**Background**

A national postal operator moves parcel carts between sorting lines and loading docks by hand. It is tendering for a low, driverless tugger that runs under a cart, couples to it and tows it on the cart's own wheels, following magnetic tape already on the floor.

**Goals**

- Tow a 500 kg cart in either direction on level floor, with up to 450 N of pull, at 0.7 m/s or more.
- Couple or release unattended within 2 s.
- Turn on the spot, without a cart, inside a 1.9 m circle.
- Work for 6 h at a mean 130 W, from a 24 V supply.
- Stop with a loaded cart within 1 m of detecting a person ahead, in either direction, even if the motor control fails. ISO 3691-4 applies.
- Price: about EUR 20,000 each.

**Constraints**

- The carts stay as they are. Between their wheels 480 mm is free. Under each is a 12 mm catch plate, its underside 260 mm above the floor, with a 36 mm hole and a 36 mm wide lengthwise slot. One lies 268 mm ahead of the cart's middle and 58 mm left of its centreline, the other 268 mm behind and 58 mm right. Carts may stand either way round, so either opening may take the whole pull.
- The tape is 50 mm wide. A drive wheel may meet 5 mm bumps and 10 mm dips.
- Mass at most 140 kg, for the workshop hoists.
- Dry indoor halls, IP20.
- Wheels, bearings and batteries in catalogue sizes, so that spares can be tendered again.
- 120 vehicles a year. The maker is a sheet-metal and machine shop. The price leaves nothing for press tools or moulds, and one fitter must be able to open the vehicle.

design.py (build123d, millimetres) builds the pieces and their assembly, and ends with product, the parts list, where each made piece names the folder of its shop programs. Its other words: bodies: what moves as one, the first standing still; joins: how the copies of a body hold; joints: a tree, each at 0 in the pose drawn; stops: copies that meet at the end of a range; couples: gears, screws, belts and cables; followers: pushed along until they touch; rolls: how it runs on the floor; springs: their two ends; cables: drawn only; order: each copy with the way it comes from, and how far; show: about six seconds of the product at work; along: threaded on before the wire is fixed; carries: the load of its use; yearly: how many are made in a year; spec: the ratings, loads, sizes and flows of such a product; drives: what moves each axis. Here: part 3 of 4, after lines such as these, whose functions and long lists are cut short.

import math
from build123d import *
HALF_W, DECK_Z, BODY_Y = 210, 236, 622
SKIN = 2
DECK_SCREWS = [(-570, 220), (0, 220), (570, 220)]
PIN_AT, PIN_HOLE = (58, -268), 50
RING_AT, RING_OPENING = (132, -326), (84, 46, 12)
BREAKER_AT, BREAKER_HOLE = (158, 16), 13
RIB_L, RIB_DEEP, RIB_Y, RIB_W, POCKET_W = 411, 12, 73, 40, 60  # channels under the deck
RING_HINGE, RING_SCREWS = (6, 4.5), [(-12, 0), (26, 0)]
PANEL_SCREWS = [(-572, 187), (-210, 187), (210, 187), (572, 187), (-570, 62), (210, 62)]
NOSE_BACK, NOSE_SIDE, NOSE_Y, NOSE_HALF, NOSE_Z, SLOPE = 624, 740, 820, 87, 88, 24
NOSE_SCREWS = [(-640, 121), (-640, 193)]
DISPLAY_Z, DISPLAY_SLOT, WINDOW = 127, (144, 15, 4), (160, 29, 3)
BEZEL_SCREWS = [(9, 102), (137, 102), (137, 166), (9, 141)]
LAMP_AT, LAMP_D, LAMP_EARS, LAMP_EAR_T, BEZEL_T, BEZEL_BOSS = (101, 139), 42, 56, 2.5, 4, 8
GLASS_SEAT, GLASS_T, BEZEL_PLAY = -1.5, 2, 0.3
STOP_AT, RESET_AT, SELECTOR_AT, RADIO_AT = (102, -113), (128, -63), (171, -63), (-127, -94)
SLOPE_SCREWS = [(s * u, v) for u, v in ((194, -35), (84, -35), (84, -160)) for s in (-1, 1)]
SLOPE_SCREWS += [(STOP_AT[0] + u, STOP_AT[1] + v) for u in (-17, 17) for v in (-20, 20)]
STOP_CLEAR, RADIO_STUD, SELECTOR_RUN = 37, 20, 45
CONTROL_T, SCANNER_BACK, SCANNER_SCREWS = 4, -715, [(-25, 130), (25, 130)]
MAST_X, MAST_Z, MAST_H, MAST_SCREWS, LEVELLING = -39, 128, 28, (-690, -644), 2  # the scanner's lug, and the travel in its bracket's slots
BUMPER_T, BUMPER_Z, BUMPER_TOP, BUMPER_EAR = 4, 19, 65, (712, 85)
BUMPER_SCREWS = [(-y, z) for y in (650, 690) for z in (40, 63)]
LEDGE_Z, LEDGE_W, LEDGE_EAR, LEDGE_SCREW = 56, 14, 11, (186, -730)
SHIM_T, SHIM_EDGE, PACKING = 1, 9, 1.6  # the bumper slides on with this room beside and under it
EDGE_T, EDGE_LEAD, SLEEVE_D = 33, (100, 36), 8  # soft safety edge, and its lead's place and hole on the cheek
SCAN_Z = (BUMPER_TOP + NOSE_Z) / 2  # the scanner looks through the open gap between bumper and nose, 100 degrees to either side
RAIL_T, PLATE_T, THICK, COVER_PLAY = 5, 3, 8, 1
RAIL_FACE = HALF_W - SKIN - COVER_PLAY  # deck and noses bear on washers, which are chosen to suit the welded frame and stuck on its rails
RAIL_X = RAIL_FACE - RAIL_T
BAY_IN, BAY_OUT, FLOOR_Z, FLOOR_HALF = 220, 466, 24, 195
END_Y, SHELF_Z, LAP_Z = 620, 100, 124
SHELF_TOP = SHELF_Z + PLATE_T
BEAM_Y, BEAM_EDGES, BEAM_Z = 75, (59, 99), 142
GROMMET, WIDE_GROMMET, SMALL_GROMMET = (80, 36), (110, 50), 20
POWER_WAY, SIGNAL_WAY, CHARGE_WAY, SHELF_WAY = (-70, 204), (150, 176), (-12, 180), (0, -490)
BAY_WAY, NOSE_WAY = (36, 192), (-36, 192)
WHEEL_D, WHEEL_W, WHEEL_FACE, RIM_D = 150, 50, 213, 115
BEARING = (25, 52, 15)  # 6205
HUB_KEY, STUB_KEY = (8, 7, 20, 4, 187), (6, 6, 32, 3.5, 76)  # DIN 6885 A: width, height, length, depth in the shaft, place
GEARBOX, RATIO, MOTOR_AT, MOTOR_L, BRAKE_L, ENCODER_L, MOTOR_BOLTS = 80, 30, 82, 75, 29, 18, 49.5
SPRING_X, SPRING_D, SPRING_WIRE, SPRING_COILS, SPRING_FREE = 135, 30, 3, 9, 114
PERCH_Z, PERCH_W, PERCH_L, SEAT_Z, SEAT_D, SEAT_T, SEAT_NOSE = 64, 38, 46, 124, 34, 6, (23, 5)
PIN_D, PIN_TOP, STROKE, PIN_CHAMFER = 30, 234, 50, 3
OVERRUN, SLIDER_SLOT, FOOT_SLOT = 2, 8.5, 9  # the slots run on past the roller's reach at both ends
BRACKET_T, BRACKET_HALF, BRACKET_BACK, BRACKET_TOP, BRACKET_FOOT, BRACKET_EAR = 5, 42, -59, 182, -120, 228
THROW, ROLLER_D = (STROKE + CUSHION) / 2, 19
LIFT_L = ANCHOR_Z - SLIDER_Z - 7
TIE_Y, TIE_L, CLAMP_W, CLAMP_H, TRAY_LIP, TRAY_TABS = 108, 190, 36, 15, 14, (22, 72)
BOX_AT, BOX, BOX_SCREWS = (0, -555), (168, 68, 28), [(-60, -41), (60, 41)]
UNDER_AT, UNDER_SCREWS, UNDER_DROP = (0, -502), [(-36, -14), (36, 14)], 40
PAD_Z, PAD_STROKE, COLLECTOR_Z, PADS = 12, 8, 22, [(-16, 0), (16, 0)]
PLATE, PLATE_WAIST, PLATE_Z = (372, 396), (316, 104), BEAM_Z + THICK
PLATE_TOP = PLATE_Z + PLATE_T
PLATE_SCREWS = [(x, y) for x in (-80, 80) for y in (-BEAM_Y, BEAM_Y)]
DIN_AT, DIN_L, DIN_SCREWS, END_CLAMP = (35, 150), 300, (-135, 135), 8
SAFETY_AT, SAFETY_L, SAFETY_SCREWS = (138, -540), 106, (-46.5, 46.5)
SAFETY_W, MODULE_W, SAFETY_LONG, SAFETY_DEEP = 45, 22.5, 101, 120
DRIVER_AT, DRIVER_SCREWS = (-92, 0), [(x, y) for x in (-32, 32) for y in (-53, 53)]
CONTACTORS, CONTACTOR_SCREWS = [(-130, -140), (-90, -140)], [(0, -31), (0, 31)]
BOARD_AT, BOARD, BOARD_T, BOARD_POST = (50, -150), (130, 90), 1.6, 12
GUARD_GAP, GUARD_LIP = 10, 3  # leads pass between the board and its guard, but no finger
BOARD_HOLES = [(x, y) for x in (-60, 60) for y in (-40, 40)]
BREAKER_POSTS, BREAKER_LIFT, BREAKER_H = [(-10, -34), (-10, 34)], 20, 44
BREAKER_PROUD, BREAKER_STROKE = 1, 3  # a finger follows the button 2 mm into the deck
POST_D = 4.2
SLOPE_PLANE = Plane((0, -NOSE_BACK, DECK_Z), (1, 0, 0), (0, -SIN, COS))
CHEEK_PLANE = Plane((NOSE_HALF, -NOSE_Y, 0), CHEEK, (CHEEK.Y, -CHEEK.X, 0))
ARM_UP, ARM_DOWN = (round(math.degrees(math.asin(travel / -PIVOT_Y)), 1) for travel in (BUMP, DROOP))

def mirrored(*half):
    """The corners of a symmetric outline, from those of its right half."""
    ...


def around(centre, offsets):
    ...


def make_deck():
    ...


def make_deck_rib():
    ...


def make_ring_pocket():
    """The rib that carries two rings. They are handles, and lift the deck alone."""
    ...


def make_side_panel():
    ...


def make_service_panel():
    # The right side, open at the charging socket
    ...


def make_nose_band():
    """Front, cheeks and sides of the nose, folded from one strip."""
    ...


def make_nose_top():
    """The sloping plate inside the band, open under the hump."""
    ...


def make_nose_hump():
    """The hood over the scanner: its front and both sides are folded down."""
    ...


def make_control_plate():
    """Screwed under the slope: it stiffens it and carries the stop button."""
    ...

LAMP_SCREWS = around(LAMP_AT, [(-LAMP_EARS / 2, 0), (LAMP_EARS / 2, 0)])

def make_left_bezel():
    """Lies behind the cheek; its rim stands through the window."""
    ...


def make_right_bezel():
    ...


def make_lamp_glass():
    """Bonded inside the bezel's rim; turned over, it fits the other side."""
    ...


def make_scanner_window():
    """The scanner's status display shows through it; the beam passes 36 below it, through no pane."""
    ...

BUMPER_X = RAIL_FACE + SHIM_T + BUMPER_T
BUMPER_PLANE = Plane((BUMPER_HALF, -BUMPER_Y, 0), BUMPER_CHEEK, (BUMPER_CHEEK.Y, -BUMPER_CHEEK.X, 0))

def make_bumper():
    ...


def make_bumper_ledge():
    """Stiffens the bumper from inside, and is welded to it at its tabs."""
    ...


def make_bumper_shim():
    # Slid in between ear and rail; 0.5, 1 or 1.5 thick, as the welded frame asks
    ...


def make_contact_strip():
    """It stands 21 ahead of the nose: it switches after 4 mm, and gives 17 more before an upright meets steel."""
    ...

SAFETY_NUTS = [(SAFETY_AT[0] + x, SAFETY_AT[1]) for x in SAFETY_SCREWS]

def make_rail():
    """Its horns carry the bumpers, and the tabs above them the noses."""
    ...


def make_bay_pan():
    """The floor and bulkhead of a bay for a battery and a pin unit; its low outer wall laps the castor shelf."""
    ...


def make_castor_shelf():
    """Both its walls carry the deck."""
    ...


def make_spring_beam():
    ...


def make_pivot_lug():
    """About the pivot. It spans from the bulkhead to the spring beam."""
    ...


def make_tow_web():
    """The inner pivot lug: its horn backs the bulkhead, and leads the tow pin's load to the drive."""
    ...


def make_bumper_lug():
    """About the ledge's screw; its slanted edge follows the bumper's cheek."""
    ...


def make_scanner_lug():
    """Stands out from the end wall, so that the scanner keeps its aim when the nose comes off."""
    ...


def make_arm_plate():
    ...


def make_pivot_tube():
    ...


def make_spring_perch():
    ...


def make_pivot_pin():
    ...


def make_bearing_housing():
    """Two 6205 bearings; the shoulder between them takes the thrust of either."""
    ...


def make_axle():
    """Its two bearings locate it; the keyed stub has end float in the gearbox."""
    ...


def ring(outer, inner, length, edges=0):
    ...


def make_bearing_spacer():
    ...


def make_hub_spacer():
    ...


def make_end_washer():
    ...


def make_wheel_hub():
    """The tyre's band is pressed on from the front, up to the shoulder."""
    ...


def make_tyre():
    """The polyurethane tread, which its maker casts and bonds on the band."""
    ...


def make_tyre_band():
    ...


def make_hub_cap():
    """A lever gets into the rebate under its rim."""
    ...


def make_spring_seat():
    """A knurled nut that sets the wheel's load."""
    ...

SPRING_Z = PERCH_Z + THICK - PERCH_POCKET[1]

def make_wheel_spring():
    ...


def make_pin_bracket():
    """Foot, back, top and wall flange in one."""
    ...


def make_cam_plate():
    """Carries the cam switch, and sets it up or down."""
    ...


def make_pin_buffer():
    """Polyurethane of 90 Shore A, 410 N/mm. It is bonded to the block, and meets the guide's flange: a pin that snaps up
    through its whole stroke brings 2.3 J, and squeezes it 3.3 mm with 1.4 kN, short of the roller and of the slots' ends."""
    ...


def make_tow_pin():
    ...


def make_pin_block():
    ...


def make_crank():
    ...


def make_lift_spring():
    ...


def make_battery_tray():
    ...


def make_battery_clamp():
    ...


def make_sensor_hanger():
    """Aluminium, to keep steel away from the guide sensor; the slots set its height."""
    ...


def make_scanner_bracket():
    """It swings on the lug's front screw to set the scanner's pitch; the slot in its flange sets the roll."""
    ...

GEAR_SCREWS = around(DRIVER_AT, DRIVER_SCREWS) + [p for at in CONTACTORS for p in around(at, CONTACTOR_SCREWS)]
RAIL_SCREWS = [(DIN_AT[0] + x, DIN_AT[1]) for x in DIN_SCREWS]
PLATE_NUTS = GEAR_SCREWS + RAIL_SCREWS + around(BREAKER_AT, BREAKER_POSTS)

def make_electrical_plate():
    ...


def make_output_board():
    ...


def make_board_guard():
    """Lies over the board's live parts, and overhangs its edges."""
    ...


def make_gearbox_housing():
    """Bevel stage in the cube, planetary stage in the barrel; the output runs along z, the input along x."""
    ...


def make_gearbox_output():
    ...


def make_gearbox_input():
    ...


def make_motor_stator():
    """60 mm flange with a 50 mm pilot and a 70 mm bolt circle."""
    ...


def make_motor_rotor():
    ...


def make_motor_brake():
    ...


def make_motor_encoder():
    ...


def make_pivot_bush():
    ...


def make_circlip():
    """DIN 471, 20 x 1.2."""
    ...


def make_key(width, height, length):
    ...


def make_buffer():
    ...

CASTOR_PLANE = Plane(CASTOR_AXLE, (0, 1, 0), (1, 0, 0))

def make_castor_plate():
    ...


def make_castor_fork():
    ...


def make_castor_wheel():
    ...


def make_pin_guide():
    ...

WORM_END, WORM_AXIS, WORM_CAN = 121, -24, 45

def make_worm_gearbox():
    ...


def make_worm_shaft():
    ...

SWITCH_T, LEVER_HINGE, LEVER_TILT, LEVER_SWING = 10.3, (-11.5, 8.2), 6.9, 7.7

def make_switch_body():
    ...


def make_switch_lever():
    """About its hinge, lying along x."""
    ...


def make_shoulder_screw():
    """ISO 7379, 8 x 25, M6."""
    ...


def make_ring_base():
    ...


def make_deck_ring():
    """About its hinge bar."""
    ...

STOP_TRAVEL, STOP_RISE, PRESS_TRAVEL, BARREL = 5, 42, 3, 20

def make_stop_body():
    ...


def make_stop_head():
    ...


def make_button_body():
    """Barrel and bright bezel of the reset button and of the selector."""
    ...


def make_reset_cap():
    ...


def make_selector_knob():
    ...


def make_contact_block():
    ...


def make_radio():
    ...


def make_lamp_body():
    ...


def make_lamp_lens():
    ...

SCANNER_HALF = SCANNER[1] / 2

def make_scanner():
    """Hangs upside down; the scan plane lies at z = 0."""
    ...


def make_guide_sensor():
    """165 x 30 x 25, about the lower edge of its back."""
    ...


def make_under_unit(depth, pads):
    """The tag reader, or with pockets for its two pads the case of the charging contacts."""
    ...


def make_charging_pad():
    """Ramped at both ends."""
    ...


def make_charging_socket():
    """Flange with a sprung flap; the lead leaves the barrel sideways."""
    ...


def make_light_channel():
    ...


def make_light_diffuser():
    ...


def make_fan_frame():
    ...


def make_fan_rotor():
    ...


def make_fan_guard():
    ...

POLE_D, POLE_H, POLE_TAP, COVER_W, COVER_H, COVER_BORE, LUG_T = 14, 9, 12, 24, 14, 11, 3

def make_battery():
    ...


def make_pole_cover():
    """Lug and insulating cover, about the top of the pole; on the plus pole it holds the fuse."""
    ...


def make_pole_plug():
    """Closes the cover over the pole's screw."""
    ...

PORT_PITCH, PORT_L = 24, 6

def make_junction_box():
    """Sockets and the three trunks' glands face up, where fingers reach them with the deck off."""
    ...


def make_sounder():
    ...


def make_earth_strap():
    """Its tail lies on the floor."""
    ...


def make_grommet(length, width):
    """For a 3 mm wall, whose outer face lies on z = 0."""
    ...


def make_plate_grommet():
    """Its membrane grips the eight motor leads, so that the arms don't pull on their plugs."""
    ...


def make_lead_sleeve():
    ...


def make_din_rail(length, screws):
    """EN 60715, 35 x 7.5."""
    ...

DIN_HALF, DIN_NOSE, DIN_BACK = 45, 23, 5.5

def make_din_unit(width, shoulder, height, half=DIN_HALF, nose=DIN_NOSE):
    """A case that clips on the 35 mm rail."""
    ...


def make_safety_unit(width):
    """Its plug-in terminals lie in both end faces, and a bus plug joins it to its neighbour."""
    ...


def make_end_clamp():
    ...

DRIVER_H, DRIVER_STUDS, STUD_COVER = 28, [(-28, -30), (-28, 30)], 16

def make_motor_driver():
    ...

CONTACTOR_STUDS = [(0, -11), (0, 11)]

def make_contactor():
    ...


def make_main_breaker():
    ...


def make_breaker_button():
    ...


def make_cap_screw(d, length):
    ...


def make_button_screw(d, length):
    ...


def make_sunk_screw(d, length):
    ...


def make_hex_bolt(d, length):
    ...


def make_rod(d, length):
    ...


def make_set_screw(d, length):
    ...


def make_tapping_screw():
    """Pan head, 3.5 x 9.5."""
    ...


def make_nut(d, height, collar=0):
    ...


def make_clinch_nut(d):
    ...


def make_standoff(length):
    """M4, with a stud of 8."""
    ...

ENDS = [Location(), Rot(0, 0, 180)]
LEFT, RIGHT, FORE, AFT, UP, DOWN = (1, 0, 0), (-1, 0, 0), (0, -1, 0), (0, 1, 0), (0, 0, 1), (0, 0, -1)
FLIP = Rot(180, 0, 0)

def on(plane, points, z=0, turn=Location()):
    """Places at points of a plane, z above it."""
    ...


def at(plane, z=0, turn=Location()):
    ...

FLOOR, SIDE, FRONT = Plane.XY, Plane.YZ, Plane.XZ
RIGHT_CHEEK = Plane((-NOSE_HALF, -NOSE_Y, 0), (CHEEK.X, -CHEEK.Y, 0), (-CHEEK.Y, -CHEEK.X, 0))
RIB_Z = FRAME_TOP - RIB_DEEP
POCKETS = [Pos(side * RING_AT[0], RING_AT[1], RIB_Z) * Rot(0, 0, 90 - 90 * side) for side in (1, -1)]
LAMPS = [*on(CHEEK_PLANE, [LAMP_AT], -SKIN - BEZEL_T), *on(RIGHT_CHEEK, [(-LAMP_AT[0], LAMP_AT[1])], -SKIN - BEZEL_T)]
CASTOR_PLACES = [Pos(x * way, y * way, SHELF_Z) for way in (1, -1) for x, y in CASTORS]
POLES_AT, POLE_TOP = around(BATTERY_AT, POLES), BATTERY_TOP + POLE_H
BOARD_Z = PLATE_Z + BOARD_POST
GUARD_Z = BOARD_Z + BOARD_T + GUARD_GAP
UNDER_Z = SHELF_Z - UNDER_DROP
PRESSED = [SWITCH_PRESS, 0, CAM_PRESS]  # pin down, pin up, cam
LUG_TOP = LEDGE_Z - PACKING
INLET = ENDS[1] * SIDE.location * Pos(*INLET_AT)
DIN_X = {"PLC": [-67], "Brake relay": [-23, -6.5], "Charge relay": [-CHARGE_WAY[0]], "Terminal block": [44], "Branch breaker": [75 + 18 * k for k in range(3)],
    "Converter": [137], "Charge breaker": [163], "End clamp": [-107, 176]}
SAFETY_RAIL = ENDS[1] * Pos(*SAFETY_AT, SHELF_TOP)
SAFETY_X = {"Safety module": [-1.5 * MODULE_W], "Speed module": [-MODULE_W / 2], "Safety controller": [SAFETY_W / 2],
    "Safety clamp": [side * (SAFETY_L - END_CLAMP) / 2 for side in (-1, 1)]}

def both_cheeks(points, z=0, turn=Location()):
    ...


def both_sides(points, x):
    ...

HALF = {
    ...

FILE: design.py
    "Bumper": at(FLOOR), "Bumper ledge": at(FLOOR, LEDGE_Z), "Contact strip": at(FLOOR), "Lead sleeve": on(BUMPER_PLANE, [EDGE_LEAD], -BUMPER_T, FLIP),
    "Bumper screw": both_sides(BUMPER_SCREWS, BUMPER_X),
    "Bumper shim": at(SIDE, RAIL_FACE) + at(SIDE, -RAIL_FACE - SHIM_T),
    "Ledge screw": on(FLOOR, mirrored(LEDGE_SCREW), LEDGE_Z + BUMPER_T), "Ledge washer": on(FLOOR, mirrored(LEDGE_SCREW), LUG_TOP),
    "Nose band": at(FLOOR), "Nose top": at(SLOPE_PLANE), "Nose hump": at(FLOOR), "Nose screw": both_sides(NOSE_SCREWS, HALF_W),
    "Control plate": at(SLOPE_PLANE), "Slope screw": on(SLOPE_PLANE, SLOPE_SCREWS), "Scanner window": on(FRONT, [(0, DISPLAY_Z)], NOSE_Y - SKIN - WINDOW[2]),
    "Scanner": on(FLOOR, [(0, SCANNER_BACK - SCANNER_HALF)], SCAN_Z), "Scanner screw": on(FRONT, SCANNER_SCREWS, -SCANNER_BACK - PLATE_T, FLIP),
    "Scanner bracket": at(FLOOR), "Levelling screw": on(SIDE, [(y, MAST_Z) for y in MAST_SCREWS], MAST_X - PLATE_T, FLIP),
    "Left bezel": at(CHEEK_PLANE), "Right bezel": at(RIGHT_CHEEK), "Bezel screw": both_cheeks(BEZEL_SCREWS),
    "Lamp glass": at(CHEEK_PLANE, GLASS_SEAT) + at(RIGHT_CHEEK, GLASS_SEAT + GLASS_T, Rot(0, 180, 0)),
    **dict.fromkeys(("Headlamp", "Headlamp lens"), LAMPS), "Lamp screw": both_cheeks(LAMP_SCREWS, -SKIN - BEZEL_BOSS - LAMP_EAR_T, FLIP),
    **dict.fromkeys(("Stop body", "Stop head"), on(SLOPE_PLANE, [STOP_AT], -SKIN)),
    "Stop nut": on(SLOPE_PLANE, [STOP_AT], -SKIN - CONTROL_T, FLIP), "Stop contacts": on(SLOPE_PLANE, [STOP_AT], -SKIN - BARREL + 7),
    **dict.fromkeys(("Reset body", "Reset cap"), on(SLOPE_PLANE, [RESET_AT])),
    "Reset nut": on(SLOPE_PLANE, [RESET_AT], -SKIN, FLIP), "Reset contacts": on(SLOPE_PLANE, [RESET_AT], 7 - BARREL),
    "Selector body": on(SLOPE_PLANE, [SELECTOR_AT]), "Selector knob": on(SLOPE_PLANE, [SELECTOR_AT], 0, Rot(0, 0, SELECTOR_RUN)),
    "Selector nut": on(SLOPE_PLANE, [SELECTOR_AT], -SKIN, FLIP), "Selector contacts": on(SLOPE_PLANE, [SELECTOR_AT], 7 - BARREL),
    "Radio": on(SLOPE_PLANE, [RADIO_AT]), "Radio nut": on(SLOPE_PLANE, [RADIO_AT], -SKIN, FLIP),

    "Panel screw": on(SIDE, PANEL_SCREWS, RAIL_FACE + SKIN), "Deck screw": on(SIDE, DECK_SCREWS, HALF_W),
    "Cover washer": on(SIDE, DECK_SCREWS + mirrored(*NOSE_SCREWS), RAIL_FACE),
    "Deck rib": on(FLOOR, [(0, -RIB_Y)], RIB_Z), "Ring pocket": on(FLOOR, [(0, RING_AT[1])], RIB_Z),
    "Ring base": [place * Pos(0, 0, SKIN) for place in POCKETS],
    "Deck ring": [place * Pos(RING_HINGE[0], 0, SKIN + RING_HINGE[1]) for place in POCKETS],
    "Ring screw": [screw for place in POCKETS for screw in on(place, RING_SCREWS, SKIN + 2)],
    "Ring nut": [nut for place in POCKETS for nut in on(place, RING_SCREWS, 0, FLIP)],
}
PLACES = {
    **{name: [end * place for end in ENDS for place in places] for name, places in HALF.items()},
    "Deck": at(FLOOR), "Side panel": at(SIDE, RAIL_FACE), "Service panel": at(ENDS[1] * SIDE.location, RAIL_FACE),
    "Charging socket": at(INLET, RAIL_FACE), "Socket nut": at(INLET, RAIL_X, FLIP),
    **dict.fromkeys(("Castor plate", "Castor fork"), CASTOR_PLACES), "Castor wheel": [place * CASTOR_PLANE.location for place in CASTOR_PLACES],
    "Tag reader": on(FLOOR, [UNDER_AT], UNDER_Z), "Charging contacts": on(ENDS[1], [UNDER_AT], UNDER_Z),
    "Charging pad": on(ENDS[1], around(UNDER_AT, PADS), PAD_Z),
    "Electrical plate": at(FLOOR, PLATE_Z), "Plate screw": on(FLOOR, PLATE_SCREWS, PLATE_TOP), "Plate nut": on(FLOOR, PLATE_NUTS, PLATE_Z, FLIP),
    "Plate grommet": at(FLOOR, PLATE_TOP), "DIN rail": on(FLOOR, [DIN_AT], PLATE_TOP), "Rail screw": on(FLOOR, RAIL_SCREWS, PLATE_TOP + 1),
    **{name: on(FLOOR, [(x, DIN_AT[1]) for x in xs], PLATE_TOP) for name, xs in DIN_X.items()},
    "Safety rail": at(SAFETY_RAIL), "Safety rail screw": on(ENDS[1], SAFETY_NUTS, SHELF_TOP + 1), "Safety rail nut": on(ENDS[1], SAFETY_NUTS, SHELF_Z, FLIP),
    **{name: on(SAFETY_RAIL, [(x, 0) for x in xs]) for name, xs in SAFETY_X.items()},
    "Loom grommet": on(ENDS[1] * FRONT.location, [SIGNAL_WAY], BAY_OUT + PLATE_T),
    "Motor driver": on(FLOOR, [DRIVER_AT], PLATE_TOP), "Contactor": on(FLOOR, CONTACTORS, PLATE_TOP), "Gear screw": on(FLOOR, GEAR_SCREWS, PLATE_TOP + 3),
    "Board post": on(FLOOR, around(BOARD_AT, BOARD_HOLES), PLATE_Z), "Output board": on(FLOOR, [BOARD_AT], BOARD_Z),
    "Guard spacer": on(FLOOR, around(BOARD_AT, BOARD_HOLES), BOARD_Z + BOARD_T), "Board guard": on(FLOOR, [BOARD_AT], GUARD_Z),
    "Board screw": on(FLOOR, around(BOARD_AT, BOARD_HOLES), GUARD_Z + BOARD_T),
    "Breaker post": on(FLOOR, around(BREAKER_AT, BREAKER_POSTS), PLATE_TOP),
    **dict.fromkeys(("Main breaker", "Breaker button"), on(FLOOR, [BREAKER_AT], PLATE_TOP + BREAKER_LIFT)),
    "Breaker screw": on(FLOOR, around(BREAKER_AT, BREAKER_POSTS), PLATE_TOP + BREAKER_LIFT + 3),
}


def copies(name, piece):
    return [place * piece for place in PLACES[name]]


if __name__ == "__main__":
    assembly = Compound(children=[
        *copies("Deck", make_deck()),  # Deck
        *copies("Deck rib", make_deck_rib()),  # Deck rib
        *copies("Ring pocket", make_ring_pocket()),  # Ring pocket
        *copies("Side panel", make_side_panel()),  # Side panel
        *copies("Service panel", make_service_panel()),  # Service panel
        *copies("Nose band", make_nose_band()),  # Nose band
        *copies("Nose top", make_nose_top()),  # Nose top
        *copies("Nose hump", make_nose_hump()),  # Nose hump
        *copies("Control plate", make_control_plate()),  # Control plate
        *copies("Left bezel", make_left_bezel()),  # Left bezel
        *copies("Right bezel", make_right_bezel()),  # Right bezel
        *copies("Lamp glass", make_lamp_glass()),  # Lamp glass
        *copies("Scanner window", make_scanner_window()),  # Scanner window
        *copies("Bumper", make_bumper()),  # Bumper
        *copies("Bumper ledge", make_bumper_ledge()),  # Bumper ledge
        *copies("Bumper shim", make_bumper_shim()),  # Bumper shim
        *copies("Rail", make_rail()),  # Rail
        *copies("Bay pan", make_bay_pan()),  # Bay pan
        *copies("Castor shelf", make_castor_shelf()),  # Castor shelf
        *copies("Spring beam", make_spring_beam()),  # Spring beam
        *copies("Pivot lug", make_pivot_lug()),  # Pivot lug
        *copies("Tow web", make_tow_web()),  # Tow web
        *copies("Bumper lug", make_bumper_lug()),  # Bumper lug
        *copies("Scanner lug", make_scanner_lug()),  # Scanner lug
        *copies("Arm plate", make_arm_plate()),  # Arm plate
        *copies("Pivot tube", make_pivot_tube()),  # Pivot tube
        *copies("Spring perch", make_spring_perch()),  # Spring perch
        *copies("Pivot pin", make_pivot_pin()),  # Pivot pin
        *copies("Bearing housing", make_bearing_housing()),  # Bearing housing
        *copies("Axle", make_axle()),  # Axle
        *copies("Bearing spacer", make_bearing_spacer()),  # Bearing spacer
        *copies("Hub spacer", make_hub_spacer()),  # Hub spacer
        *copies("End washer", make_end_washer()),  # End washer
        *copies("Wheel hub", make_wheel_hub()),  # Wheel hub
        *copies("Hub cap", make_hub_cap()),  # Hub cap
        *copies("Spring seat", make_spring_seat()),  # Spring seat
        *copies("Wheel spring", make_wheel_spring()),  # Wheel spring
        *copies("Pin bracket", make_pin_bracket()),  # Pin bracket
        *copies("Tow pin", make_tow_pin()),  # Tow pin
        *copies("Pin block", make_pin_block()),  # Pin block
        *copies("Pin buffer", make_pin_buffer()),  # Pin buffer
        *copies("Cam plate", make_cam_plate()),  # Cam plate
        *copies("Crank", make_crank()),  # Crank
        *copies("Lift spring", make_lift_spring()),  # Lift spring
        *copies("Battery tray", make_battery_tray()),  # Battery tray
        *copies("Battery clamp", make_battery_clamp()),  # Battery clamp
        *copies("Sensor hanger", make_sensor_hanger()),  # Sensor hanger
        *copies("Scanner bracket", make_scanner_bracket()),  # Scanner bracket
        *copies("Electrical plate", make_electrical_plate()),  # Electrical plate
        *copies("Output board", make_output_board()),  # Output board
        *copies("Board guard", make_board_guard()),  # Board guard
        *copies("Gearbox housing", make_gearbox_housing()),  # Gearbox housing
        *copies("Gearbox output", make_gearbox_output()),  # Gearbox output
        *copies("Gearbox input", make_gearbox_input()),  # Gearbox input
        *copies("Motor stator", make_motor_stator()),  # Motor stator
        *copies("Motor rotor", make_motor_rotor()),  # Motor rotor
        *copies("Motor brake", make_motor_brake()),  # Motor brake
        *copies("Motor encoder", make_motor_encoder()),  # Motor encoder
        *copies("Tyre", make_tyre()),  # Tyre
        *copies("Tyre band", make_tyre_band()),  # Tyre band
        *copies("Wheel bearing outer", ring(BEARING[1], 33.7, BEARING[2])),  # Wheel bearing outer
        *copies("Wheel bearing inner", ring(33.6, BEARING[0], BEARING[2])),  # Wheel bearing inner
        *copies("Pivot bush", make_pivot_bush()),  # Pivot bush
        *copies("Circlip", make_circlip()),  # Circlip
        *copies("Hub key", make_key(*HUB_KEY[:3])),  # Hub key

        *copies("Gearbox key", make_key(*STUB_KEY[:3])),  # Gearbox key
        *copies("Buffer", make_buffer()),  # Buffer
        *copies("Castor plate", make_castor_plate()),  # Castor plate
        *copies("Castor fork", make_castor_fork()),  # Castor fork
        *copies("Castor wheel", make_castor_wheel()),  # Castor wheel
        *copies("Pin guide", make_pin_guide()),  # Pin guide
        *copies("Worm gearbox", make_worm_gearbox()),  # Worm gearbox
        *copies("Worm shaft", make_worm_shaft()),  # Worm shaft
        *copies("Roller outer", ring(ROLLER_D, 10.3, 6)),  # Roller outer
        *copies("Roller inner", ring(10.2, 6, 6)),  # Roller inner
        *copies("Limit switch", make_switch_body()),  # Limit switch
        *copies("Switch lever", make_switch_lever()),  # Switch lever
        *copies("Shoulder screw", make_shoulder_screw()),  # Shoulder screw
        *copies("Ring base", make_ring_base()),  # Ring base
        *copies("Deck ring", make_deck_ring()),  # Deck ring
        *copies("Battery", make_battery()),  # Battery
        *copies("Pole fuse", make_pole_cover()),  # Pole fuse
        *copies("Pole cover", make_pole_cover()),  # Pole cover
        *copies("Pole screw", make_cap_screw(6, 12)),  # Pole screw
        *copies("Pole plug", make_pole_plug()),  # Pole plug
        *copies("Main breaker", make_main_breaker()),  # Main breaker
        *copies("Breaker button", make_breaker_button()),  # Breaker button
        *copies("Branch breaker", make_din_unit(18, 48, 68)),  # Branch breaker
        *copies("Charge breaker", make_din_unit(18, 48, 68)),  # Charge breaker
        *copies("Terminal block", make_din_unit(42, 36, 67)),  # Terminal block
        *copies("Converter", make_din_unit(32, 56, 70)),  # Converter
        *copies("Charge relay", make_din_unit(18, 48, 64)),  # Charge relay
        *copies("Brake relay", make_din_unit(16, 48, 66)),  # Brake relay
        *copies("Safety controller", make_safety_unit(SAFETY_W)),  # Safety controller
        *copies("Speed module", make_safety_unit(MODULE_W)),  # Speed module
        *copies("Safety module", make_safety_unit(MODULE_W)),  # Safety module
        *copies("PLC", make_din_unit(72, 44, 60)),  # PLC
        *copies("DIN rail", make_din_rail(DIN_L, DIN_SCREWS)),  # DIN rail
        *copies("Safety rail", make_din_rail(SAFETY_L, SAFETY_SCREWS)),  # Safety rail
        *copies("End clamp", make_end_clamp()),  # End clamp
        *copies("Safety clamp", make_end_clamp()),  # Safety clamp
        *copies("Motor driver", make_motor_driver()),  # Motor driver
        *copies("Contactor", make_contactor()),  # Contactor
        *copies("Junction box", make_junction_box()),  # Junction box
        *copies("Scanner", make_scanner()),  # Scanner
        *copies("Guide sensor", make_guide_sensor()),  # Guide sensor
        *copies("Tag reader", make_under_unit(24, [])),  # Tag reader
        *copies("Charging contacts", make_under_unit(UNDER_Z - COLLECTOR_Z, PADS)),  # Charging contacts
        *copies("Charging pad", make_charging_pad()),  # Charging pad
        *copies("Charging socket", make_charging_socket()),  # Charging socket
        *copies("Socket nut", ring(29, 22, 6)),  # Socket nut
        *copies("Contact strip", make_contact_strip()),  # Contact strip
        *copies("Radio", make_radio()),  # Radio
        *copies("Radio nut", ring(28, RADIO_STUD, 6)),  # Radio nut
        *copies("Stop body", make_stop_body()),  # Stop body
        *copies("Stop head", make_stop_head()),  # Stop head
        *copies("Stop nut", ring(29, 22, 6)),  # Stop nut
        *copies("Stop contacts", make_contact_block()),  # Stop contacts
        *copies("Reset body", make_button_body()),  # Reset body
        *copies("Reset cap", make_reset_cap()),  # Reset cap
        *copies("Reset nut", ring(29, 22, 6)),  # Reset nut
        *copies("Reset contacts", make_contact_block()),  # Reset contacts
        *copies("Selector body", make_button_body()),  # Selector body
        *copies("Selector knob", make_selector_knob()),  # Selector knob
        *copies("Selector nut", ring(29, 22, 6)),  # Selector nut
        *copies("Selector contacts", make_contact_block()),  # Selector contacts
        *copies("Headlamp", make_lamp_body()),  # Headlamp
        *copies("Headlamp lens", make_lamp_lens()),  # Headlamp lens
        *copies("Light channel", make_light_channel()),  # Light channel
        *copies("Light diffuser", make_light_diffuser()),  # Light diffuser
        *copies("Sounder", make_sounder()),  # Sounder
        *copies("Fan frame", make_fan_frame()),  # Fan frame
        *copies("Fan rotor", make_fan_rotor()),  # Fan rotor
        *copies("Fan guard", make_fan_guard()),  # Fan guard
        *copies("Earth strap", make_earth_strap()),  # Earth strap
        *copies("Wall grommet", make_grommet(*GROMMET)),  # Wall grommet
        *copies("Loom grommet", make_grommet(*GROMMET)),  # Loom grommet
        *copies("Wide grommet", make_grommet(*WIDE_GROMMET)),  # Wide grommet
        *copies("Plate grommet", make_plate_grommet()),  # Plate grommet
        *copies("Lead sleeve", make_lead_sleeve()),  # Lead sleeve
        *copies("Round grommet", make_grommet(SMALL_GROMMET, SMALL_GROMMET)),  # Round grommet
        *copies("Under post", make_standoff(UNDER_DROP)),  # Under post
        *copies("Breaker post", make_standoff(BREAKER_LIFT)),  # Breaker post
        *copies("Board post", ring(POST_D, 3, BOARD_POST)),  # Board post
        *copies("Guard spacer", ring(6, 3.2, GUARD_GAP)),  # Guard spacer
        *copies("Floor nut", make_clinch_nut(6)),  # Floor nut
        *copies("Plate nut", make_clinch_nut(4)),  # Plate nut
        *copies("Shelf nut", make_clinch_nut(4)),  # Shelf nut
        *copies("Safety rail nut", make_clinch_nut(4)),  # Safety rail nut
        *copies("Strap nut", make_clinch_nut(4)),  # Strap nut
        *copies("Castor bolt", make_button_screw(8, 16)),  # Castor bolt
        *copies("Castor nut", make_nut(8, 6.8, 2.4)),  # Castor nut
        *copies("Strap screw", make_button_screw(4, 8)),  # Strap screw
        *copies("Drive bolt", make_cap_screw(8, 30)),  # Drive bolt
        *copies("Motor screw", make_cap_screw(5, 16)),  # Motor screw
        *copies("End screw", make_button_screw(8, 20)),  # End screw
        *copies("Spring bolt", make_hex_bolt(8, 120)),  # Spring bolt
        *copies("Jam nut", make_nut(8, 4)),  # Jam nut
        *copies("Droop nut", make_nut(8, 6.8, 2.4)),  # Droop nut
        *copies("Guide screw", make_cap_screw(6, 20)),  # Guide screw
        *copies("Guide nut", make_nut(6, 5.2, 1.8)),  # Guide nut
        *copies("Pin screw", make_cap_screw(8, 25)),  # Pin screw
        *copies("Crank set screw", make_set_screw(4, 6)),  # Crank set screw
        *copies("Worm screw", make_sunk_screw(5, 12)),  # Worm screw
        *copies("Roller screw", make_cap_screw(6, 20)),  # Roller screw
        *copies("Switch screw", make_cap_screw(3, 16)),  # Switch screw
        *copies("Cam screw", make_cap_screw(3, 14)),  # Cam screw
        *copies("Cam plate screw", make_button_screw(4, 8)),  # Cam plate screw
        *copies("Setting screw", make_cap_screw(3, 20)),  # Setting screw
        *copies("Setting washer", ring(7, 3.2, 0.5)),  # Setting washer
        *copies("Setting nut", make_nut(3, 2.4, 1.6)),  # Setting nut
        *copies("Upper post", make_cap_screw(4, 20)),  # Upper post
        *copies("Upper post nut", make_nut(4, 3.2)),  # Upper post nut
        *copies("Lower post", make_cap_screw(4, 25)),  # Lower post
        *copies("Lower post nut", make_nut(4, 3.2)),  # Lower post nut
        *copies("Foot screw", make_cap_screw(6, 12)),  # Foot screw
        *copies("Wall bolt", make_cap_screw(8, 20)),  # Wall bolt
        *copies("Wall nut", make_nut(8, 6.8, 2.4)),  # Wall nut
        *copies("Tie rod", make_rod(6, TIE_L)),  # Tie rod
        *copies("Tray nut", make_nut(6, 5.2)),  # Tray nut
        *copies("Clamp nut", make_nut(6, 5.2, 1.8)),  # Clamp nut
        *copies("Fan screw", make_cap_screw(4, 30)),  # Fan screw
        *copies("Light screw", make_button_screw(4, 6)),  # Light screw
        *copies("Shelf screw", make_button_screw(4, 8)),  # Shelf screw
        *copies("Under screw", make_button_screw(4, 10)),  # Under screw
        *copies("Hanger screw", make_button_screw(4, 10)),  # Hanger screw
        *copies("Sensor screw", make_cap_screw(4, 12)),  # Sensor screw
        *copies("Sensor nut", make_nut(4, 3.2, 1.8)),  # Sensor nut
        *copies("Bumper screw", make_sunk_screw(5, 10)),  # Bumper screw
        *copies("Ledge screw", make_button_screw(6, 12)),  # Ledge screw
        *copies("Ledge washer", ring(12, 6.4, PACKING)),  # Ledge washer
        *copies("Cover washer", ring(10, 5.3, COVER_PLAY)),  # Cover washer
        *copies("Nose screw", make_button_screw(5, 8)),  # Nose screw
        *copies("Slope screw", make_button_screw(4, 6)),  # Slope screw
        *copies("Scanner screw", make_button_screw(4, 10)),  # Scanner screw
        *copies("Levelling screw", make_button_screw(5, 8)),  # Levelling screw
        *copies("Bezel screw", make_tapping_screw()),  # Bezel screw
        *copies("Lamp screw", make_tapping_screw()),  # Lamp screw
        *copies("Panel screw", make_button_screw(5, 8)),  # Panel screw
        *copies("Deck screw", make_button_screw(4, 8)),  # Deck screw
        *copies("Ring screw", make_button_screw(4, 10)),  # Ring screw
        *copies("Ring nut", make_nut(4, 3.2, 1.8)),  # Ring nut
        *copies("Plate screw", make_cap_screw(5, 10)),  # Plate screw
        *copies("Rail screw", make_button_screw(4, 8)),  # Rail screw
        *copies("Safety rail screw", make_button_screw(4, 8)),  # Safety rail screw
        *copies("Gear screw", make_button_screw(4, 10)),  # Gear screw
        *copies("Board screw", make_cap_screw(3, 20)),  # Board screw
        *copies("Breaker screw", make_button_screw(4, 10)),  # Breaker screw
    ])

# ---------------------------------------------------------------- Product

STEEL, SHEET, ALLOY, TURNED = "mild steel S235", "steel DC01", "alloy steel 42CrMo4", "free-cutting steel 11SMnPb30"
ALU, ALU_SHEET = "aluminium 6061-T6", "aluminium 5052-H32"
YELLOW, BLACK, ZINC = "#fbbf0a paint", "#1b1918 paint", "zinc steel"
GEAR_UNIT = "bevel-planetary gearbox 30:1, 40 N m, hollow output 20, sealed and greased for life"
MOTOR = "brushless motor 24 V 200 W 3000 rpm, 0.64 N m, with Hall sensors, 1 N m spring-applied brake with hand release, and SIL 2 sin/cos encoder"
WORM = "worm gear motor 24 V 20 rpm 2.4 A, 8 N m, 82 x 58, keyed shaft 10 mm, self-locking, with thermal cut-out"
TYRE = "press-on tyre 150 x 50, traction polyurethane 75 Shore A bonded on a steel band, bore 105, 250 kg"
COLLECTOR = "floor charging collector, two sprung and ramped contacts of 8 mm stroke, 24 V 40 A"
SOCKET = "keyed charging socket with flap, two poles and two pilot contacts that the plug opens, touch-proof, 24 V 20 A, for a 22 mm hole"
ISOLATOR = "battery isolator with thermal circuit breaker and covered terminals, push-on push-off button of 3 mm stroke, 32 V DC 40 A"
CASTOR = "plate castor with double ball race, polyurethane wheel 75 x 25, 100 high, 75 kg"
SWITCH = "V3 limit microswitch with a 25 mm roller lever, changeover, 5 A, its tabs in insulating sleeves"
RING = "fold-flat ring handle on a plate, stainless"
STOP = "emergency stop button 22 mm, 44 mm head, twist release, 2 NC"
RESET = "industrial push button 22 mm, momentary, flush, blue, 1 NO"
SELECTOR = "selector switch for a 22 mm hole, short black knob, chrome bezel, three positions, spring return from the third, 2 NO + 1 NC"
RADIO = "puck antenna with WLAN modem and CAN port, 24 V 2 W, stud M20"
LAMP = "LED spot lamp 24 V 3 W, 44 mm"
LIGHT = "green LED light strip 24 V 3 W in an aluminium channel, 310 long"
FAN = "axial fan 80 x 80 x 25, 24 V 2.4 W, 64 m3/h"
BREAKER, CLAMP = "miniature circuit breaker for DIN rail, 48 V DC", "end clamp for DIN rail, 8 wide"
OVAL = "oval rubber grommet 80 x 36, 3 mm panel"
PITCH = {4: 0.7, 5: 0.8, 6: 1, 8: 1.25}


def made(folder, material, finish):
    return {"folder": folder, "material": material, "finish": finish}


def unit(name, material, finish, grams, **more):
    return {"bought": name, "material": material, "finish": finish, "grams": grams, **more}


def thread(male, d, start, end, pitch=None):
    return {"male": male, "d": d, "pitch": pitch or PITCH[d], "from": start, "to": end}


def tapped(d, points, z0, z1):
    return [thread(False, d, (x, y, z0), (x, y, z1)) for x, y in points]


def standoff_threads(length):
    return [thread(True, 4, (0, 0, 0), (0, 0, -8)), thread(False, 4, (0, 0, length), (0, 0, length - 8))]


BARREL_THREAD, NUT_THREAD = [thread(True, 22, (0, 0, -0.5), (0, 0, -13), 1.5)], [thread(False, 22, (0, 0, 0), (0, 0, 6), 1.5)]
SIDES, TIPS = ("left", "right"), ("front", "rear")


def every(*names):
    return [f"{name}-{k + 1}" for name in names for k in range(len(PLACES[name]))]


def of(end, *names):
    """The copies that belong to the nose half (0) or to the tail half (1)."""
    return [copy for name in names for n in [len(PLACES[name]) // 2] for copy in every(name)[end * n:(end + 1) * n]]


def one(end, name, k=0):
    return of(end, name)[k]


def turn(end, point):
    """A point or direction of the nose half, in either half."""
    x, y, z = point
    return [round(v, 3) for v in ((-x, -y, z) if end else (x, y, z))]


def joint(name, kind, carrier, place, axis=UP, **more):
    """A joint at a place, along one of that place's axes; it moves the body of the same name."""
    way = (place * Pos(*axis)).position - place.position
    return {"name": name, "type": kind, "on": carrier, "moves": name, "at": turn(0, place.position), "axis": turn(0, way), **more}


# Screws without a locknut get medium threadlocker, except those in plastic and on the battery poles; it is not listed as a join
bodies, joints, joins, stops, couples, followers, springs, drives = {"frame": []}, [], [], [], [], [], [], []
for e, (side, tip) in enumerate(zip(SIDES, TIPS)):
    place = lambda name, k=0: PLACES[name][e * len(PLACES[name]) // 2 + k]
    arm, wheel, rotor, pin, crank, roller = f"{side} arm", f"{side} wheel", f"{side} rotor", f"{tip} pin", f"{tip} crank", f"{tip} roller"
    bodies |= {
        arm: of(e, "Arm plate", "Pivot tube", "Spring perch", "Pivot bush", "Bearing housing", "Wheel bearing outer", "Gearbox housing", "Motor stator",
            "Motor brake", "Motor encoder", "Drive bolt", "Motor screw"),
        wheel: of(e, "Axle", "Wheel bearing inner", "Bearing spacer", "Hub spacer", "Hub key", "Gearbox key", "Gearbox output", "Wheel hub", "Tyre", "Tyre band",
            "End washer", "End screw", "Hub cap"),
        rotor: of(e, "Motor rotor", "Gearbox input"),
        pin: of(e, "Tow pin", "Pin block", "Pin buffer", "Pin screw", "Shoulder screw", "Lower post", "Lower post nut"),
        crank: of(e, "Crank", "Worm shaft", "Crank set screw", "Roller inner", "Roller screw"),
        roller: of(e, "Roller outer"),
        f"{tip} stop": of(e, "Stop head"), f"{tip} reset": of(e, "Reset cap"), f"{tip} selector": of(e, "Selector knob"), f"{tip} fan": of(e, "Fan rotor"),
    }
    joints += [
        joint(arm, "hinge", "frame", place("Pivot tube"), range=[-ARM_DOWN, ARM_UP]),
        joint(wheel, "hinge", arm, place("Wheel hub") * Pos(0, 0, WHEEL_W / 2)),
        joint(rotor, "hinge", arm, place("Motor rotor")),
        joint(crank, "hinge", "frame", place("Crank")),
        joint(roller, "hinge", crank, place("Roller outer")),
        joint(pin, "slide", "frame", place("Pin guide"), range=[-OVERRUN, STROKE]),
        # The stop button latches when pressed and is released by a twist
        joint(f"{tip} stop", "slide", "frame", place("Stop head"), DOWN, range=[0, STOP_TRAVEL]),
        joint(f"{tip} reset", "slide", "frame", place("Reset cap"), DOWN, range=[0, PRESS_TRAVEL]),
        joint(f"{tip} selector", "hinge", "frame", place("Selector knob"), range=[0, 90]),
        joint(f"{tip} fan", "hinge", "frame", place("Fan rotor")),
    ]
    drives += [
        # 0.64 N m x 30 x 0.9 at each wheel, and 480 N on each tyre. A cart is always taken by both pins, one in a hole and one in a slot of its catch:
        # a side force of 49 N on each cancels their offset, and the wheels share the pull. At 450 N each gives 225 N, with 438 N left on the tyre
        # in the worse direction: a friction of 0.51, where the soft tread has 0.7. The 1.2 s ramp with 500 kg asks 0.46, the cart's drag not counted.
        {"joint": wheel, "by": of(e, "Motor stator", "Motor rotor"), "rated": 17, "peak": 34, "speed": 600, "brake": True},
        # The crank needs 1.8 N m for the springs, and for a moment 8.2 N m if the cart leans on the pin with the full 450 N.
        # It stops when its cam's switch changes over, at either dead centre, wherever the pin is held.
        {"joint": crank, "by": of(e, "Worm gearbox", "Worm shaft"), "rated": 8, "peak": 12, "speed": 120},
    ]
    couples += [{"follows": rotor, "drive": wheel, "ratio": RATIO, "between": of(e, "Gearbox input", "Gearbox output"), "unit": True}]
    followers += [{"joint": pin, "between": of(e, "Pin block", "Roller outer"), "toward": 1}]
    stops += [
        # The arm's range ends where it meets the buffer, which gives 3 mm more at the wheel in a hard bump
        {"joint": arm, "at": ARM_UP, "between": of(e, "Arm plate", "Buffer")},
        {"joint": arm, "at": -ARM_DOWN, "between": of(e, "Spring perch", "Droop nut")},
        {"joint": pin, "at": -OVERRUN, "between": [one(e, "Shoulder screw"), one(e, "Pin bracket")]},
        {"joint": pin, "at": STROKE, "between": of(e, "Pin buffer", "Pin guide")},
    ]
    springs += [{"copy": one(e, "Wheel spring"), "from": [arm, turn(e, (SPRING_X, BEAM_Y, SPRING_Z))], "to": ["frame", turn(e, (SPRING_X, BEAM_Y, SEAT_Z))]}]
    for k in (0, 1):
        foot = place("Lift spring", k).position
        springs += [{"copy": one(e, "Lift spring", k), "from": [pin, turn(0, foot)], "to": ["frame", turn(0, foot + (0, 0, LIFT_L))]}]
        handle, swivel, castor = f"{tip} ring {k + 1}", f"{tip} swivel {k + 1}", f"{tip} castor {k + 1}"
        bodies |= {handle: [one(e, "Deck ring", k)], swivel: [one(e, "Castor fork", k)], castor: [one(e, "Castor wheel", k)]}
        joints += [
            joint(handle, "hinge", "frame", place("Deck ring", k), AFT, range=[0, 90], holds_by="hand"),
            joint(swivel, "hinge", "frame", place("Castor fork", k)),
            joint(castor, "hinge", swivel, place("Castor wheel", k)),
        ]
    for k, (senses, worked_by) in enumerate((("down", one(e, "Shoulder screw", 1)), ("up", one(e, "Shoulder screw")), ("cam", one(e, "Crank")))):
        lever = f"{tip} {senses} switch"
        bodies[lever] = [one(e, "Switch lever", k)]
        joints += [joint(lever, "hinge", "frame", place("Switch lever", k), DOWN, range=[-PRESSED[k], round(LEVER_SWING - PRESSED[k], 1)])]
        followers += [{"joint": lever, "between": [one(e, "Switch lever", k), worked_by], "toward": -1}]

    def join(kind, hosts, *guests):
        return [[guest, host, kind] for host in hosts for guest in of(e, *guests)]

    joins += [
        # MIG fillets on the frame and arms, stitches on the bumpers; TIG on the covers
        *join("weld", every("Rail"), "Bay pan", "Castor shelf", "Spring beam"), *join("weld", of(e, "Bay pan"), "Castor shelf", "Pivot lug", "Tow web"),
        *join("weld", of(1 - e, "Spring beam"), "Pivot lug", "Tow web"), *join("weld", of(e, "Castor shelf"), "Scanner lug"),
        *[[one(e, "Bumper lug", k), one((e + k) % 2, "Rail"), "weld"] for k in (0, 1)],
        *join("weld", of(e, "Arm plate"), "Pivot tube", "Spring perch"), *join("weld", of(e, "Bumper"), "Bumper ledge"),
        *join("weld", of(e, "Nose top"), "Nose band", "Nose hump"), *join("weld", ["Deck-1"], "Ring pocket", "Deck rib"),
        # Circlips are spread into their grooves with pliers, and clinch nuts swage the sheet
        *join("press", of(e, "Pivot tube"), "Pivot bush"), *join("press", of(e, "Axle"), "Wheel bearing inner"),
        *join("snap", of(e, "Pivot pin"), "Circlip"), *join("press", of(e, "Wheel hub"), "Hub cap", "Tyre band"),
        *join("press", of(e, "Bay pan"), "Floor nut", "Strap nut"), *join("press", of(e, "Castor shelf"), "Shelf nut"),
        *join("press", of(e, "Bumper"), "Lead sleeve"),
        *[[*pair, "press"] for pair in zip(of(e, "Pole plug"), of(e, "Pole cover", "Pole fuse"))],
        *join("glue", of(e, "Nose band"), "Scanner window"), *join("glue", of(e, "Bumper"), "Contact strip"), *join("glue", of(e, "Pin block"), "Pin buffer"),
        *join("glue", of(e, "Rail"), "Cover washer"), *[[*pair, "glue"] for pair in zip(of(e, "Lamp glass"), of(e, "Left bezel", "Right bezel"))],
    ]
joins += [[copy, "Electrical plate-1", "press"] for copy in every("Plate nut", "Board post")]
joins += [[copy, "Castor shelf-2", "press"] for copy in every("Safety rail nut")]
joins += [[copy, rail, "snap"] for rail, units in (("DIN rail-1", DIN_X), ("Safety rail-1", SAFETY_X)) for copy in every(*units)]
for name, copy, place, axis, stroke in (
        ("main breaker", "Breaker button-1", PLACES["Breaker button"][0] * Pos(0, 0, BREAKER_H), DOWN, BREAKER_STROKE),
        *[(f"pad {k + 1}", f"Charging pad-{k + 1}", place, UP, PAD_STROKE) for k, place in enumerate(PLACES["Charging pad"])]):
    bodies[name] = [copy]
    joints.append(joint(name, "slide", "frame", place, axis, range=[0, stroke]))


def put(copies, way=None, travel=60):
    return {"put": copies} if way is None else {"put": copies, "from": list(way), "travel": travel}


def build(e):
    """The benches and the steps of one half, by name."""
    def fit(name, way=None, travel=60, k=None):
        names = name if isinstance(name, tuple) else (name,)
        return put(of(e, *names) if k is None else [one(e, n, k) for n in names], way and turn(e, way), travel)

    def bench(name, way, travel, *steps):
        return [{"group": f"{TIPS[e]} {name}", "steps": list(steps)}, put([f"@{TIPS[e]} {name}"], turn(e, way), travel)]

    out, into = tuple(SLOPE_PLANE.z_dir), tuple(-SLOPE_PLANE.z_dir)
    cheeks = [tuple(plane.z_dir) for plane in (CHEEK_PLANE, RIGHT_CHEEK)]
    inward = [tuple(-plane.z_dir) for plane in (CHEEK_PLANE, RIGHT_CHEEK)]

    def some(name, k, way, travel=30):
        """The first or second half of this half's copies."""
        all_ = of(e, name)
        return put(all_[k * len(all_) // 2:(k + 1) * len(all_) // 2], turn(e, way), travel)

    bearing = ("Wheel bearing outer", "Wheel bearing inner")
    return {
        "frame": [fit("Castor shelf", UP, 220), fit("Spring beam", UP, 120), fit(("Pivot lug", "Tow web"), DOWN, 220), fit("Bumper lug", DOWN, 50),
            fit("Scanner lug", FORE, 30)],
        "underside": [
            fit("Floor nut", DOWN, 20), fit("Strap nut", AFT, 20), some("Shelf nut", 0, DOWN), some("Shelf nut", 1, UP), fit("Wall grommet", AFT, 12),
            fit("Wide grommet", AFT, 20), *[fit("Round grommet", way, 20, k) for k, way in enumerate((UP, AFT))],
            *[fit(("Castor plate", "Castor fork", "Castor wheel"), DOWN, 110, k) for k in (0, 1)], fit("Castor bolt", UP),
            *[{"put": [nut for k, nut in enumerate(of(e, "Castor nut")) if k // 2 % 2 == half], "path": [[0, 0, -12], turn(e, (x, 0, 0)), [0, 0, -100]]} for half,
                x in enumerate((-15, 15))],
            fit("Earth strap", FORE, 30), fit("Strap screw", FORE, 20), fit("Under post", DOWN),
            put((every("Tag reader"), every("Charging contacts", "Charging pad"))[e], DOWN), fit("Under screw", DOWN),
            fit(("Fan frame", "Fan rotor"), UP, 180), fit("Fan guard", UP, 180), fit("Fan screw", RIGHT, 40),
        ],
        "drive": [
            fit("Buffer", DOWN, 140), fit("Spring bolt", UP, 130), fit("Jam nut", DOWN, 120, 0), fit("Jam nut", DOWN, 120, 1), fit("Spring seat", DOWN, 120),
            fit("Wheel spring", DOWN, 110),
            *bench("drive", DOWN, 130,
                   fit("Arm plate"), fit("Pivot tube", LEFT, 100), fit("Spring perch", LEFT), fit("Pivot bush", RIGHT, 30, 0), fit("Pivot bush", LEFT, 30, 1),
                   *bench("spindle", LEFT, 90,
                          fit("Bearing housing"), fit(bearing, RIGHT, 30, 0), fit("Axle", RIGHT, 110), fit("Bearing spacer", LEFT, 90), fit(bearing, LEFT, 60, 1),
                          fit("Gearbox key", AFT, 30)),
                   fit(("Gearbox housing", "Gearbox output", "Gearbox input"), RIGHT, 90), fit("Drive bolt", LEFT, 90), fit("End washer", RIGHT, 30, 1),
                   fit("End screw", RIGHT, 30, 1),
                   fit(("Motor stator", "Motor rotor", "Motor brake", "Motor encoder"), AFT), fit("Motor screw", AFT, 140)),
            fit("Pivot pin", LEFT, 180), fit("Circlip", RIGHT, 10, 0), fit("Circlip", LEFT, 10, 1), fit("Droop nut", DOWN, 30),
            fit("Hub spacer", LEFT), fit("Hub key", AFT, 20), *bench("wheel", LEFT, 70, fit("Wheel hub"), fit(("Tyre", "Tyre band"), LEFT)),
            fit("End washer", LEFT, 60, 0), fit("End screw", LEFT, 60, 0), fit("Hub cap", LEFT),
        ],
        "lights": [*[fit(("Light channel", "Light diffuser"), DOWN, 60, k) for k in (0, 1)], fit("Light screw", RIGHT, 40)],
        "pin": [
            *bench("pin unit", UP, 220,
                   fit("Pin bracket"), fit("Pin guide", DOWN, 70), fit("Guide screw", DOWN, 30), fit("Guide nut", UP),
                   fit(("Worm gearbox", "Worm shaft"), FORE), fit("Worm screw", AFT),
                   *bench("crank", AFT, 100, fit("Crank"), fit(("Roller outer", "Roller inner"), AFT, 20), fit("Roller screw", AFT, 30)),
                   fit("Crank set screw", LEFT, 90),
                   *bench("cam switch", AFT, 100, fit("Cam plate"), fit(("Limit switch", "Switch lever"), AFT, 30, 2), fit("Cam screw", AFT, 30)),
                   fit("Cam plate screw", AFT, 30),
                   fit("Pin block", AFT, 100), fit("Pin buffer", AFT, 100), fit("Tow pin", UP, 210), fit("Pin screw", DOWN, 30), fit("Shoulder screw", FORE),
                   *[fit(("Limit switch", "Switch lever"), FORE, 50, k) for k in (0, 1)], fit(("Switch screw", "Setting screw"), FORE),
                   fit("Setting washer", AFT, 20), fit("Setting nut", AFT, 20),
                   *[step for k in (0, 1) for step in bench(f"lower post {k + 1}", AFT, 30, fit("Lower post", k=k), fit("Lower post nut", FORE, 30, k))],
                   *[step for k in (0, 1) for step in bench(f"upper post {k + 1}", FORE, 30, fit("Upper post", k=k), fit("Upper post nut", AFT, 30, k))],
                   fit("Lift spring", LEFT, 40, 0), fit("Lift spring", RIGHT, 40, 1)),
            fit("Foot screw", UP, 220), fit("Wall bolt", AFT, 30), fit("Wall nut", FORE, 15),
        ],
        "ends": [
            fit(("Junction box", "Sounder"), UP, 150), fit("Shelf screw", UP, 150),
            *bench("sensor", DOWN, 110, fit("Sensor hanger"), fit("Guide sensor", FORE, 30), fit("Sensor screw", FORE), fit("Sensor nut", AFT, 20)),
            fit("Hanger screw", DOWN, 100),
            *bench("bumper", FORE, 140, fit("Bumper"), fit("Bumper ledge", UP, 40), fit("Lead sleeve", tuple(-BUMPER_PLANE.z_dir), 20),
                fit("Contact strip", FORE, 80)),
            fit("Bumper shim", DOWN), some("Bumper screw", 0, LEFT), some("Bumper screw", 1, RIGHT),
            fit("Ledge washer", RIGHT, 30, 0), fit("Ledge washer", LEFT, 30, 1), fit("Ledge screw", UP, 40),
            *bench("scanner", UP, 120, fit("Scanner bracket"), fit("Scanner", FORE, 30), fit("Scanner screw", AFT, 20)), fit("Levelling screw", RIGHT, 20),
            fit("Battery tray", UP, 220), fit("Tie rod", UP, 220), fit("Tray nut", UP, 220), fit("Battery", UP, 220), fit("Battery clamp", UP), fit("Clamp nut", UP),
            fit(("Pole fuse", "Pole cover"), UP), fit("Pole screw", UP), fit("Pole plug", UP), fit("Cover washer", LEFT, 20),
        ],
        "covers": [
            *bench("nose", FORE, 200,
                   fit("Nose band"), fit("Nose top", out), fit("Nose hump", out, 100), fit("Scanner window", AFT, 40),
                   *[step for k, name in enumerate(("Left bezel", "Right bezel")) for step in (
                       *bench(f"lamp {k + 1}", inward[k], 60, fit(name), fit("Lamp glass", cheeks[k], 20, k), fit(("Headlamp", "Headlamp lens"), inward[k], 30, k),
                           some("Lamp screw", k, inward[k], 40)),
                       some("Bezel screw", k, cheeks[k]))],
                   fit("Control plate", into, 150), fit("Slope screw", out, 20),
                   fit(("Stop body", "Stop head"), out), fit(("Reset body", "Reset cap"), out), fit(("Selector body", "Selector knob"), out), fit("Radio", out),
                   fit(("Stop nut", "Reset nut", "Selector nut", "Radio nut"), into, 30), fit(("Stop contacts", "Reset contacts", "Selector contacts"), into, 20)),
            some("Nose screw", 0, LEFT), some("Nose screw", 1, RIGHT), put(every(("Side panel", "Service panel")[e]), turn(e, LEFT), 30),
            fit("Panel screw", LEFT, 20),
        ],
    }


halves = [build(e) for e in (0, 1)]
order = [
    put(["Bay pan-1"]), put(["Rail-1"], LEFT), put(["Bay pan-2"], RIGHT), put(["Rail-2"], RIGHT),
    *[step for half in halves for step in half["frame"]], put(every("Safety rail nut"), DOWN, 20), put(every("Loom grommet"), FORE, 12),
    *[step for stage in ("underside", "drive", "lights", "pin") for half in halves for step in half[stage]],
    {"group": "electrics", "steps": [
        put(["Electrical plate-1"]), put(every("Plate nut", "Board post"), DOWN, 20),
        put(every("Plate grommet", "DIN rail", "Motor driver", "Contactor", "Breaker post", "Output board"), UP),
        put(every("Guard spacer"), UP), put(every("Board guard"), UP),
        put(every("Rail screw", "Gear screw", "Board screw"), UP), *[put([copy], UP) for copy in every(*DIN_X)],
        put(every("Main breaker", "Breaker button"), UP), put(every("Breaker screw"), UP)]},
    put(["@electrics"], UP, 100), put(every("Plate screw"), UP, 100), put(every("Charging socket"), RIGHT, 40), put(every("Socket nut"), LEFT, 25),
    put(every("Safety rail"), UP, 140), put(every("Safety rail screw"), UP, 140), *[put([copy], UP, 140) for copy in every(*SAFETY_X)],
    *[step for stage in ("ends", "covers") for half in halves for step in half[stage]],
    {"group": "deck", "steps": [
        put(["Deck-1"]), put(every("Ring pocket", "Deck rib"), DOWN, 40),
        *[put([f"Ring base-{k}", f"Deck ring-{k}"], UP, 30) for k in range(1, 5)],
        put(every("Ring screw"), UP, 30), put(every("Ring nut"), DOWN, 30)]},
    put(["@deck"], UP), put(of(0, "Deck screw"), LEFT, 20), put(of(1, "Deck screw"), RIGHT, 20),
]

# Supply rails
#   Battery, 24 V 40 A: two 12 V 40 Ah batteries, each fused at its plus pole, in series at the terminal block, through the main breaker; 10 mm2.
#   Drives, 24 V 32 A: first branch breaker, two contactors in series, motor driver; 6 mm2.
#   Pin motors, 24 V 4.8 A: from behind both contactors to a plug and a 7.5 A fuse of their own on the output board; 2.5 mm2.
#   Outputs, 24 V 1.3 A: second branch breaker (6 A), output board; 1.5 mm2.
#   Controls, 24 V 3 A: third branch breaker (4 A), brake relays and converter, which feeds PLC, safety controller, the driver's logic and all sensors.
#   Charging, 12 A: the charge breaker (16 A) hangs on the battery's side of the main breaker, so no charger feeds a vehicle that is switched off.
#       From it 2 x 1.5 mm2 run to the charging socket, and through the charge relay, which the PLC closes only at the station, to the floor contacts.
#   Each branch returns to the terminal block's minus. Leads to units have all their cores in one sheath; cable ties are left out
# Each drive motor (11 A rated, 22 A peak) has four leads: phases (3 x 2.5 mm2) and Hall sensors to its channel of the motor driver, which the PLC
#   commands over CAN; brake (0.4 A) to the brake relays; and encoder straight to the speed module, which feeds it and stays on in every stop.
# Each end has a junction box. Every lead has a socket of its own, and three trunks pass glands to its terminals:
#   load trunk, 7 x 0.75 mm2, from the output board, whose channels the PLC switches: pin motor (2.4 A), two headlamps, two light strips, fan, sounder;
#   signal trunk, 12 cores, to the PLC: supply; CAN for guide sensor, tag reader and radio; selector, the three limit switches, the warning field;
#   safety trunk, 19 cores, to the safety controller, where each device has inputs of its own: stop button (two NC channels), safety edge (8k2), the
#       scanner's two OSSDs, reset button, the selector's two push contacts; and two antivalent pairs that choose the field: a broken core stops it.
# The safety controller has an output for each contactor and each brake relay, reads all four back before every start, and has two more for the
#   driver's safe torque off. The two brake relays lie in series in the coils' 24 V, and nothing else can lift a brake.
#   Stop button, safety edge, overspeed, or a plug in the charging socket (two pilot contacts): torque, contactors and brake relays drop at once, so the
#       brakes close and the pin motors have no supply. This latches until reset. Without a ramp the train stops from 0.79 m/s in 0.4 m.
#   Scanner: the driver brakes on a ramp of 1.2 s, at whose end all drops as above; so it does at once if a wheel runs 0.1 m/s over the ramp. With 0.18 s of
#       response that takes 0.61 m, or 0.8 m if the driver fails, and 0.25 m is added for the scanner. It restarts 2 s after the field is clear.
#   It heeds the leading scanner, by the encoders. The fields are: travel, 1.2 m long and as wide as the cart, up to 0.79 m/s; curve, left and right;
#       and docking, as wide as the body, which passes between a cart's wheels. The PLC asks for docking over Ethernet at a station's tag, and it is
#       granted only up to 0.1 m/s: with 0.07 s of response the vehicle stops in 8 mm, or 14 mm with a cart, within the edge's 17 mm.
#   Either selector has the positions run, off and push, from which it springs back. The brakes lift only while it is held there, only from standstill,
#       with the contactors open and no stop pending, and close again at 0.3 m/s. A dead vehicle is moved by the brakes' hand releases.
# The PLC stops the vehicle, and has the contactors opened, if a pin leaves its end switch unasked, or if one of the two fails to rise.
RED, BLUE, GREY, SAFETY, ORANGE, DARK = "red plastic", "blue plastic", "grey plastic", "yellow plastic", "orange plastic", "black plastic"
BEND = 3.4  # radius, in diameters


def cable(d, finish, *corners, end=0, carried=0):
    """Straight runs and bends between corners; the first points may be carried by that half's swing arm."""
    corners = [Vector(p) for p in corners]
    ways = [(b - a).normalized() for a, b in zip(corners, corners[1:])]
    points = [(corners[0], ways[0])]
    for corner, a, b in zip(corners[1:], ways, ways[1:]):
        reach = BEND * d * math.tan(math.radians(a.get_angle(b)) / 2)
        points += [(corner - a * reach, a), (corner + b * reach, b)]
    points.append((corners[-1], ways[-1]))
    return {"d": d, "finish": finish, "through": [[f"{SIDES[end]} arm" if k < carried else "frame", turn(end, p), turn(end, way)] for k,
        (p, way) in enumerate(points)]}


def into(place, point, run, way=DOWN):
    """The last two corners of a cable that meets a face square."""
    return [(place * Pos(point) * Pos(Vector(way) * length)).position for length in (run, 0)]


def port(column, row, to_y):
    """A socket of the junction box, and the run from it to a wall; the further its row lies from that wall, the higher it runs."""
    x, y = BOX_AT[0] + column * PORT_PITCH, BOX_AT[1] + row * PORT_PITCH
    z = BAY_WAY[1] + row * math.copysign(TIER, y - to_y)
    return [(x, y, SHELF_TOP + BOX[2] + PORT_L), (x, y, z), (x, to_y, z)]


def contacts(name, run):
    return into(HALF[f"{name} contacts"][0], (0, 0, -34), run)


def din(name, z, to_y, k=0, x=0):
    """A terminal of a unit on the rail, and the end of the straight run from it; the upper ones lie on its raised middle."""
    x, face = DIN_X[name][k] + x, DIN_NOSE if z > 200 else DIN_HALF
    return [(x, DIN_AT[1] + math.copysign(face, to_y - DIN_AT[1]), z), (x, to_y, z)]


def board_plug(name, to_y, x=0):
    return [(BOARD_PLUGS[name] + x, y, TERMINAL_Z) for y in (to_y, BOARD_EDGE)]


def stud(contactor, k, way, run):
    """The side of the cover over a contactor's stud."""
    return into(Pos(*around(CONTACTORS[contactor], CONTACTOR_STUDS)[k], STUD_Z), Vector(way) * (STUD_COVER / 2), run, way)


TIER, POWER_Z, TRUNK_Z, CROSS_Z, TERMINAL_Z = 12, POWER_WAY[1], SIGNAL_WAY[1], POWER_WAY[1] - 12, BOARD_Z + BOARD_T + 4
BOARD_EDGE, BOARD_SIDE = BOARD_AT[1] + BOARD[1] / 2 - 3, BOARD[0] / 2 - 3
BOARD_PLUGS, PIN_FEED_Y = {"rear loads": 19, "inputs": 60, "supply": 92}, CONTACTORS[1][1] + CONTACTOR_STUDS[1][1]
PLUS, MINUS = ((x, y + COVER_W / 2, POWER_Z) for x, y in reversed(POLES_AT))
BESIDE_POLE = PLUS[0] - 19
FROM_MINUS = [MINUS, (MINUS[0], MINUS[1] + 20, POWER_Z), (BESIDE_POLE, -360, POWER_Z)]
WORM_SIDE, BREAKER_X, STUD_Z = (PIN_AT[0], PIN_AT[1] + BRACKET_BACK + WORM_AXIS - WORM_CAN / 2, BAY_WAY[1]), BREAKER_AT[0] - 8, PLATE_TOP + 42
BEHIND_Y, BEHIND_Z = PLATE_T + 4 - BAY_OUT, BAY_WAY[1]  # behind the battery, which lifts out past it
SOCKET_X, SOCKET_Z, BRAKE_Z, HOP_Z = DRIVER_AT[0] + 47, PLATE_TOP + 19, PLATE_TOP + 28, 160
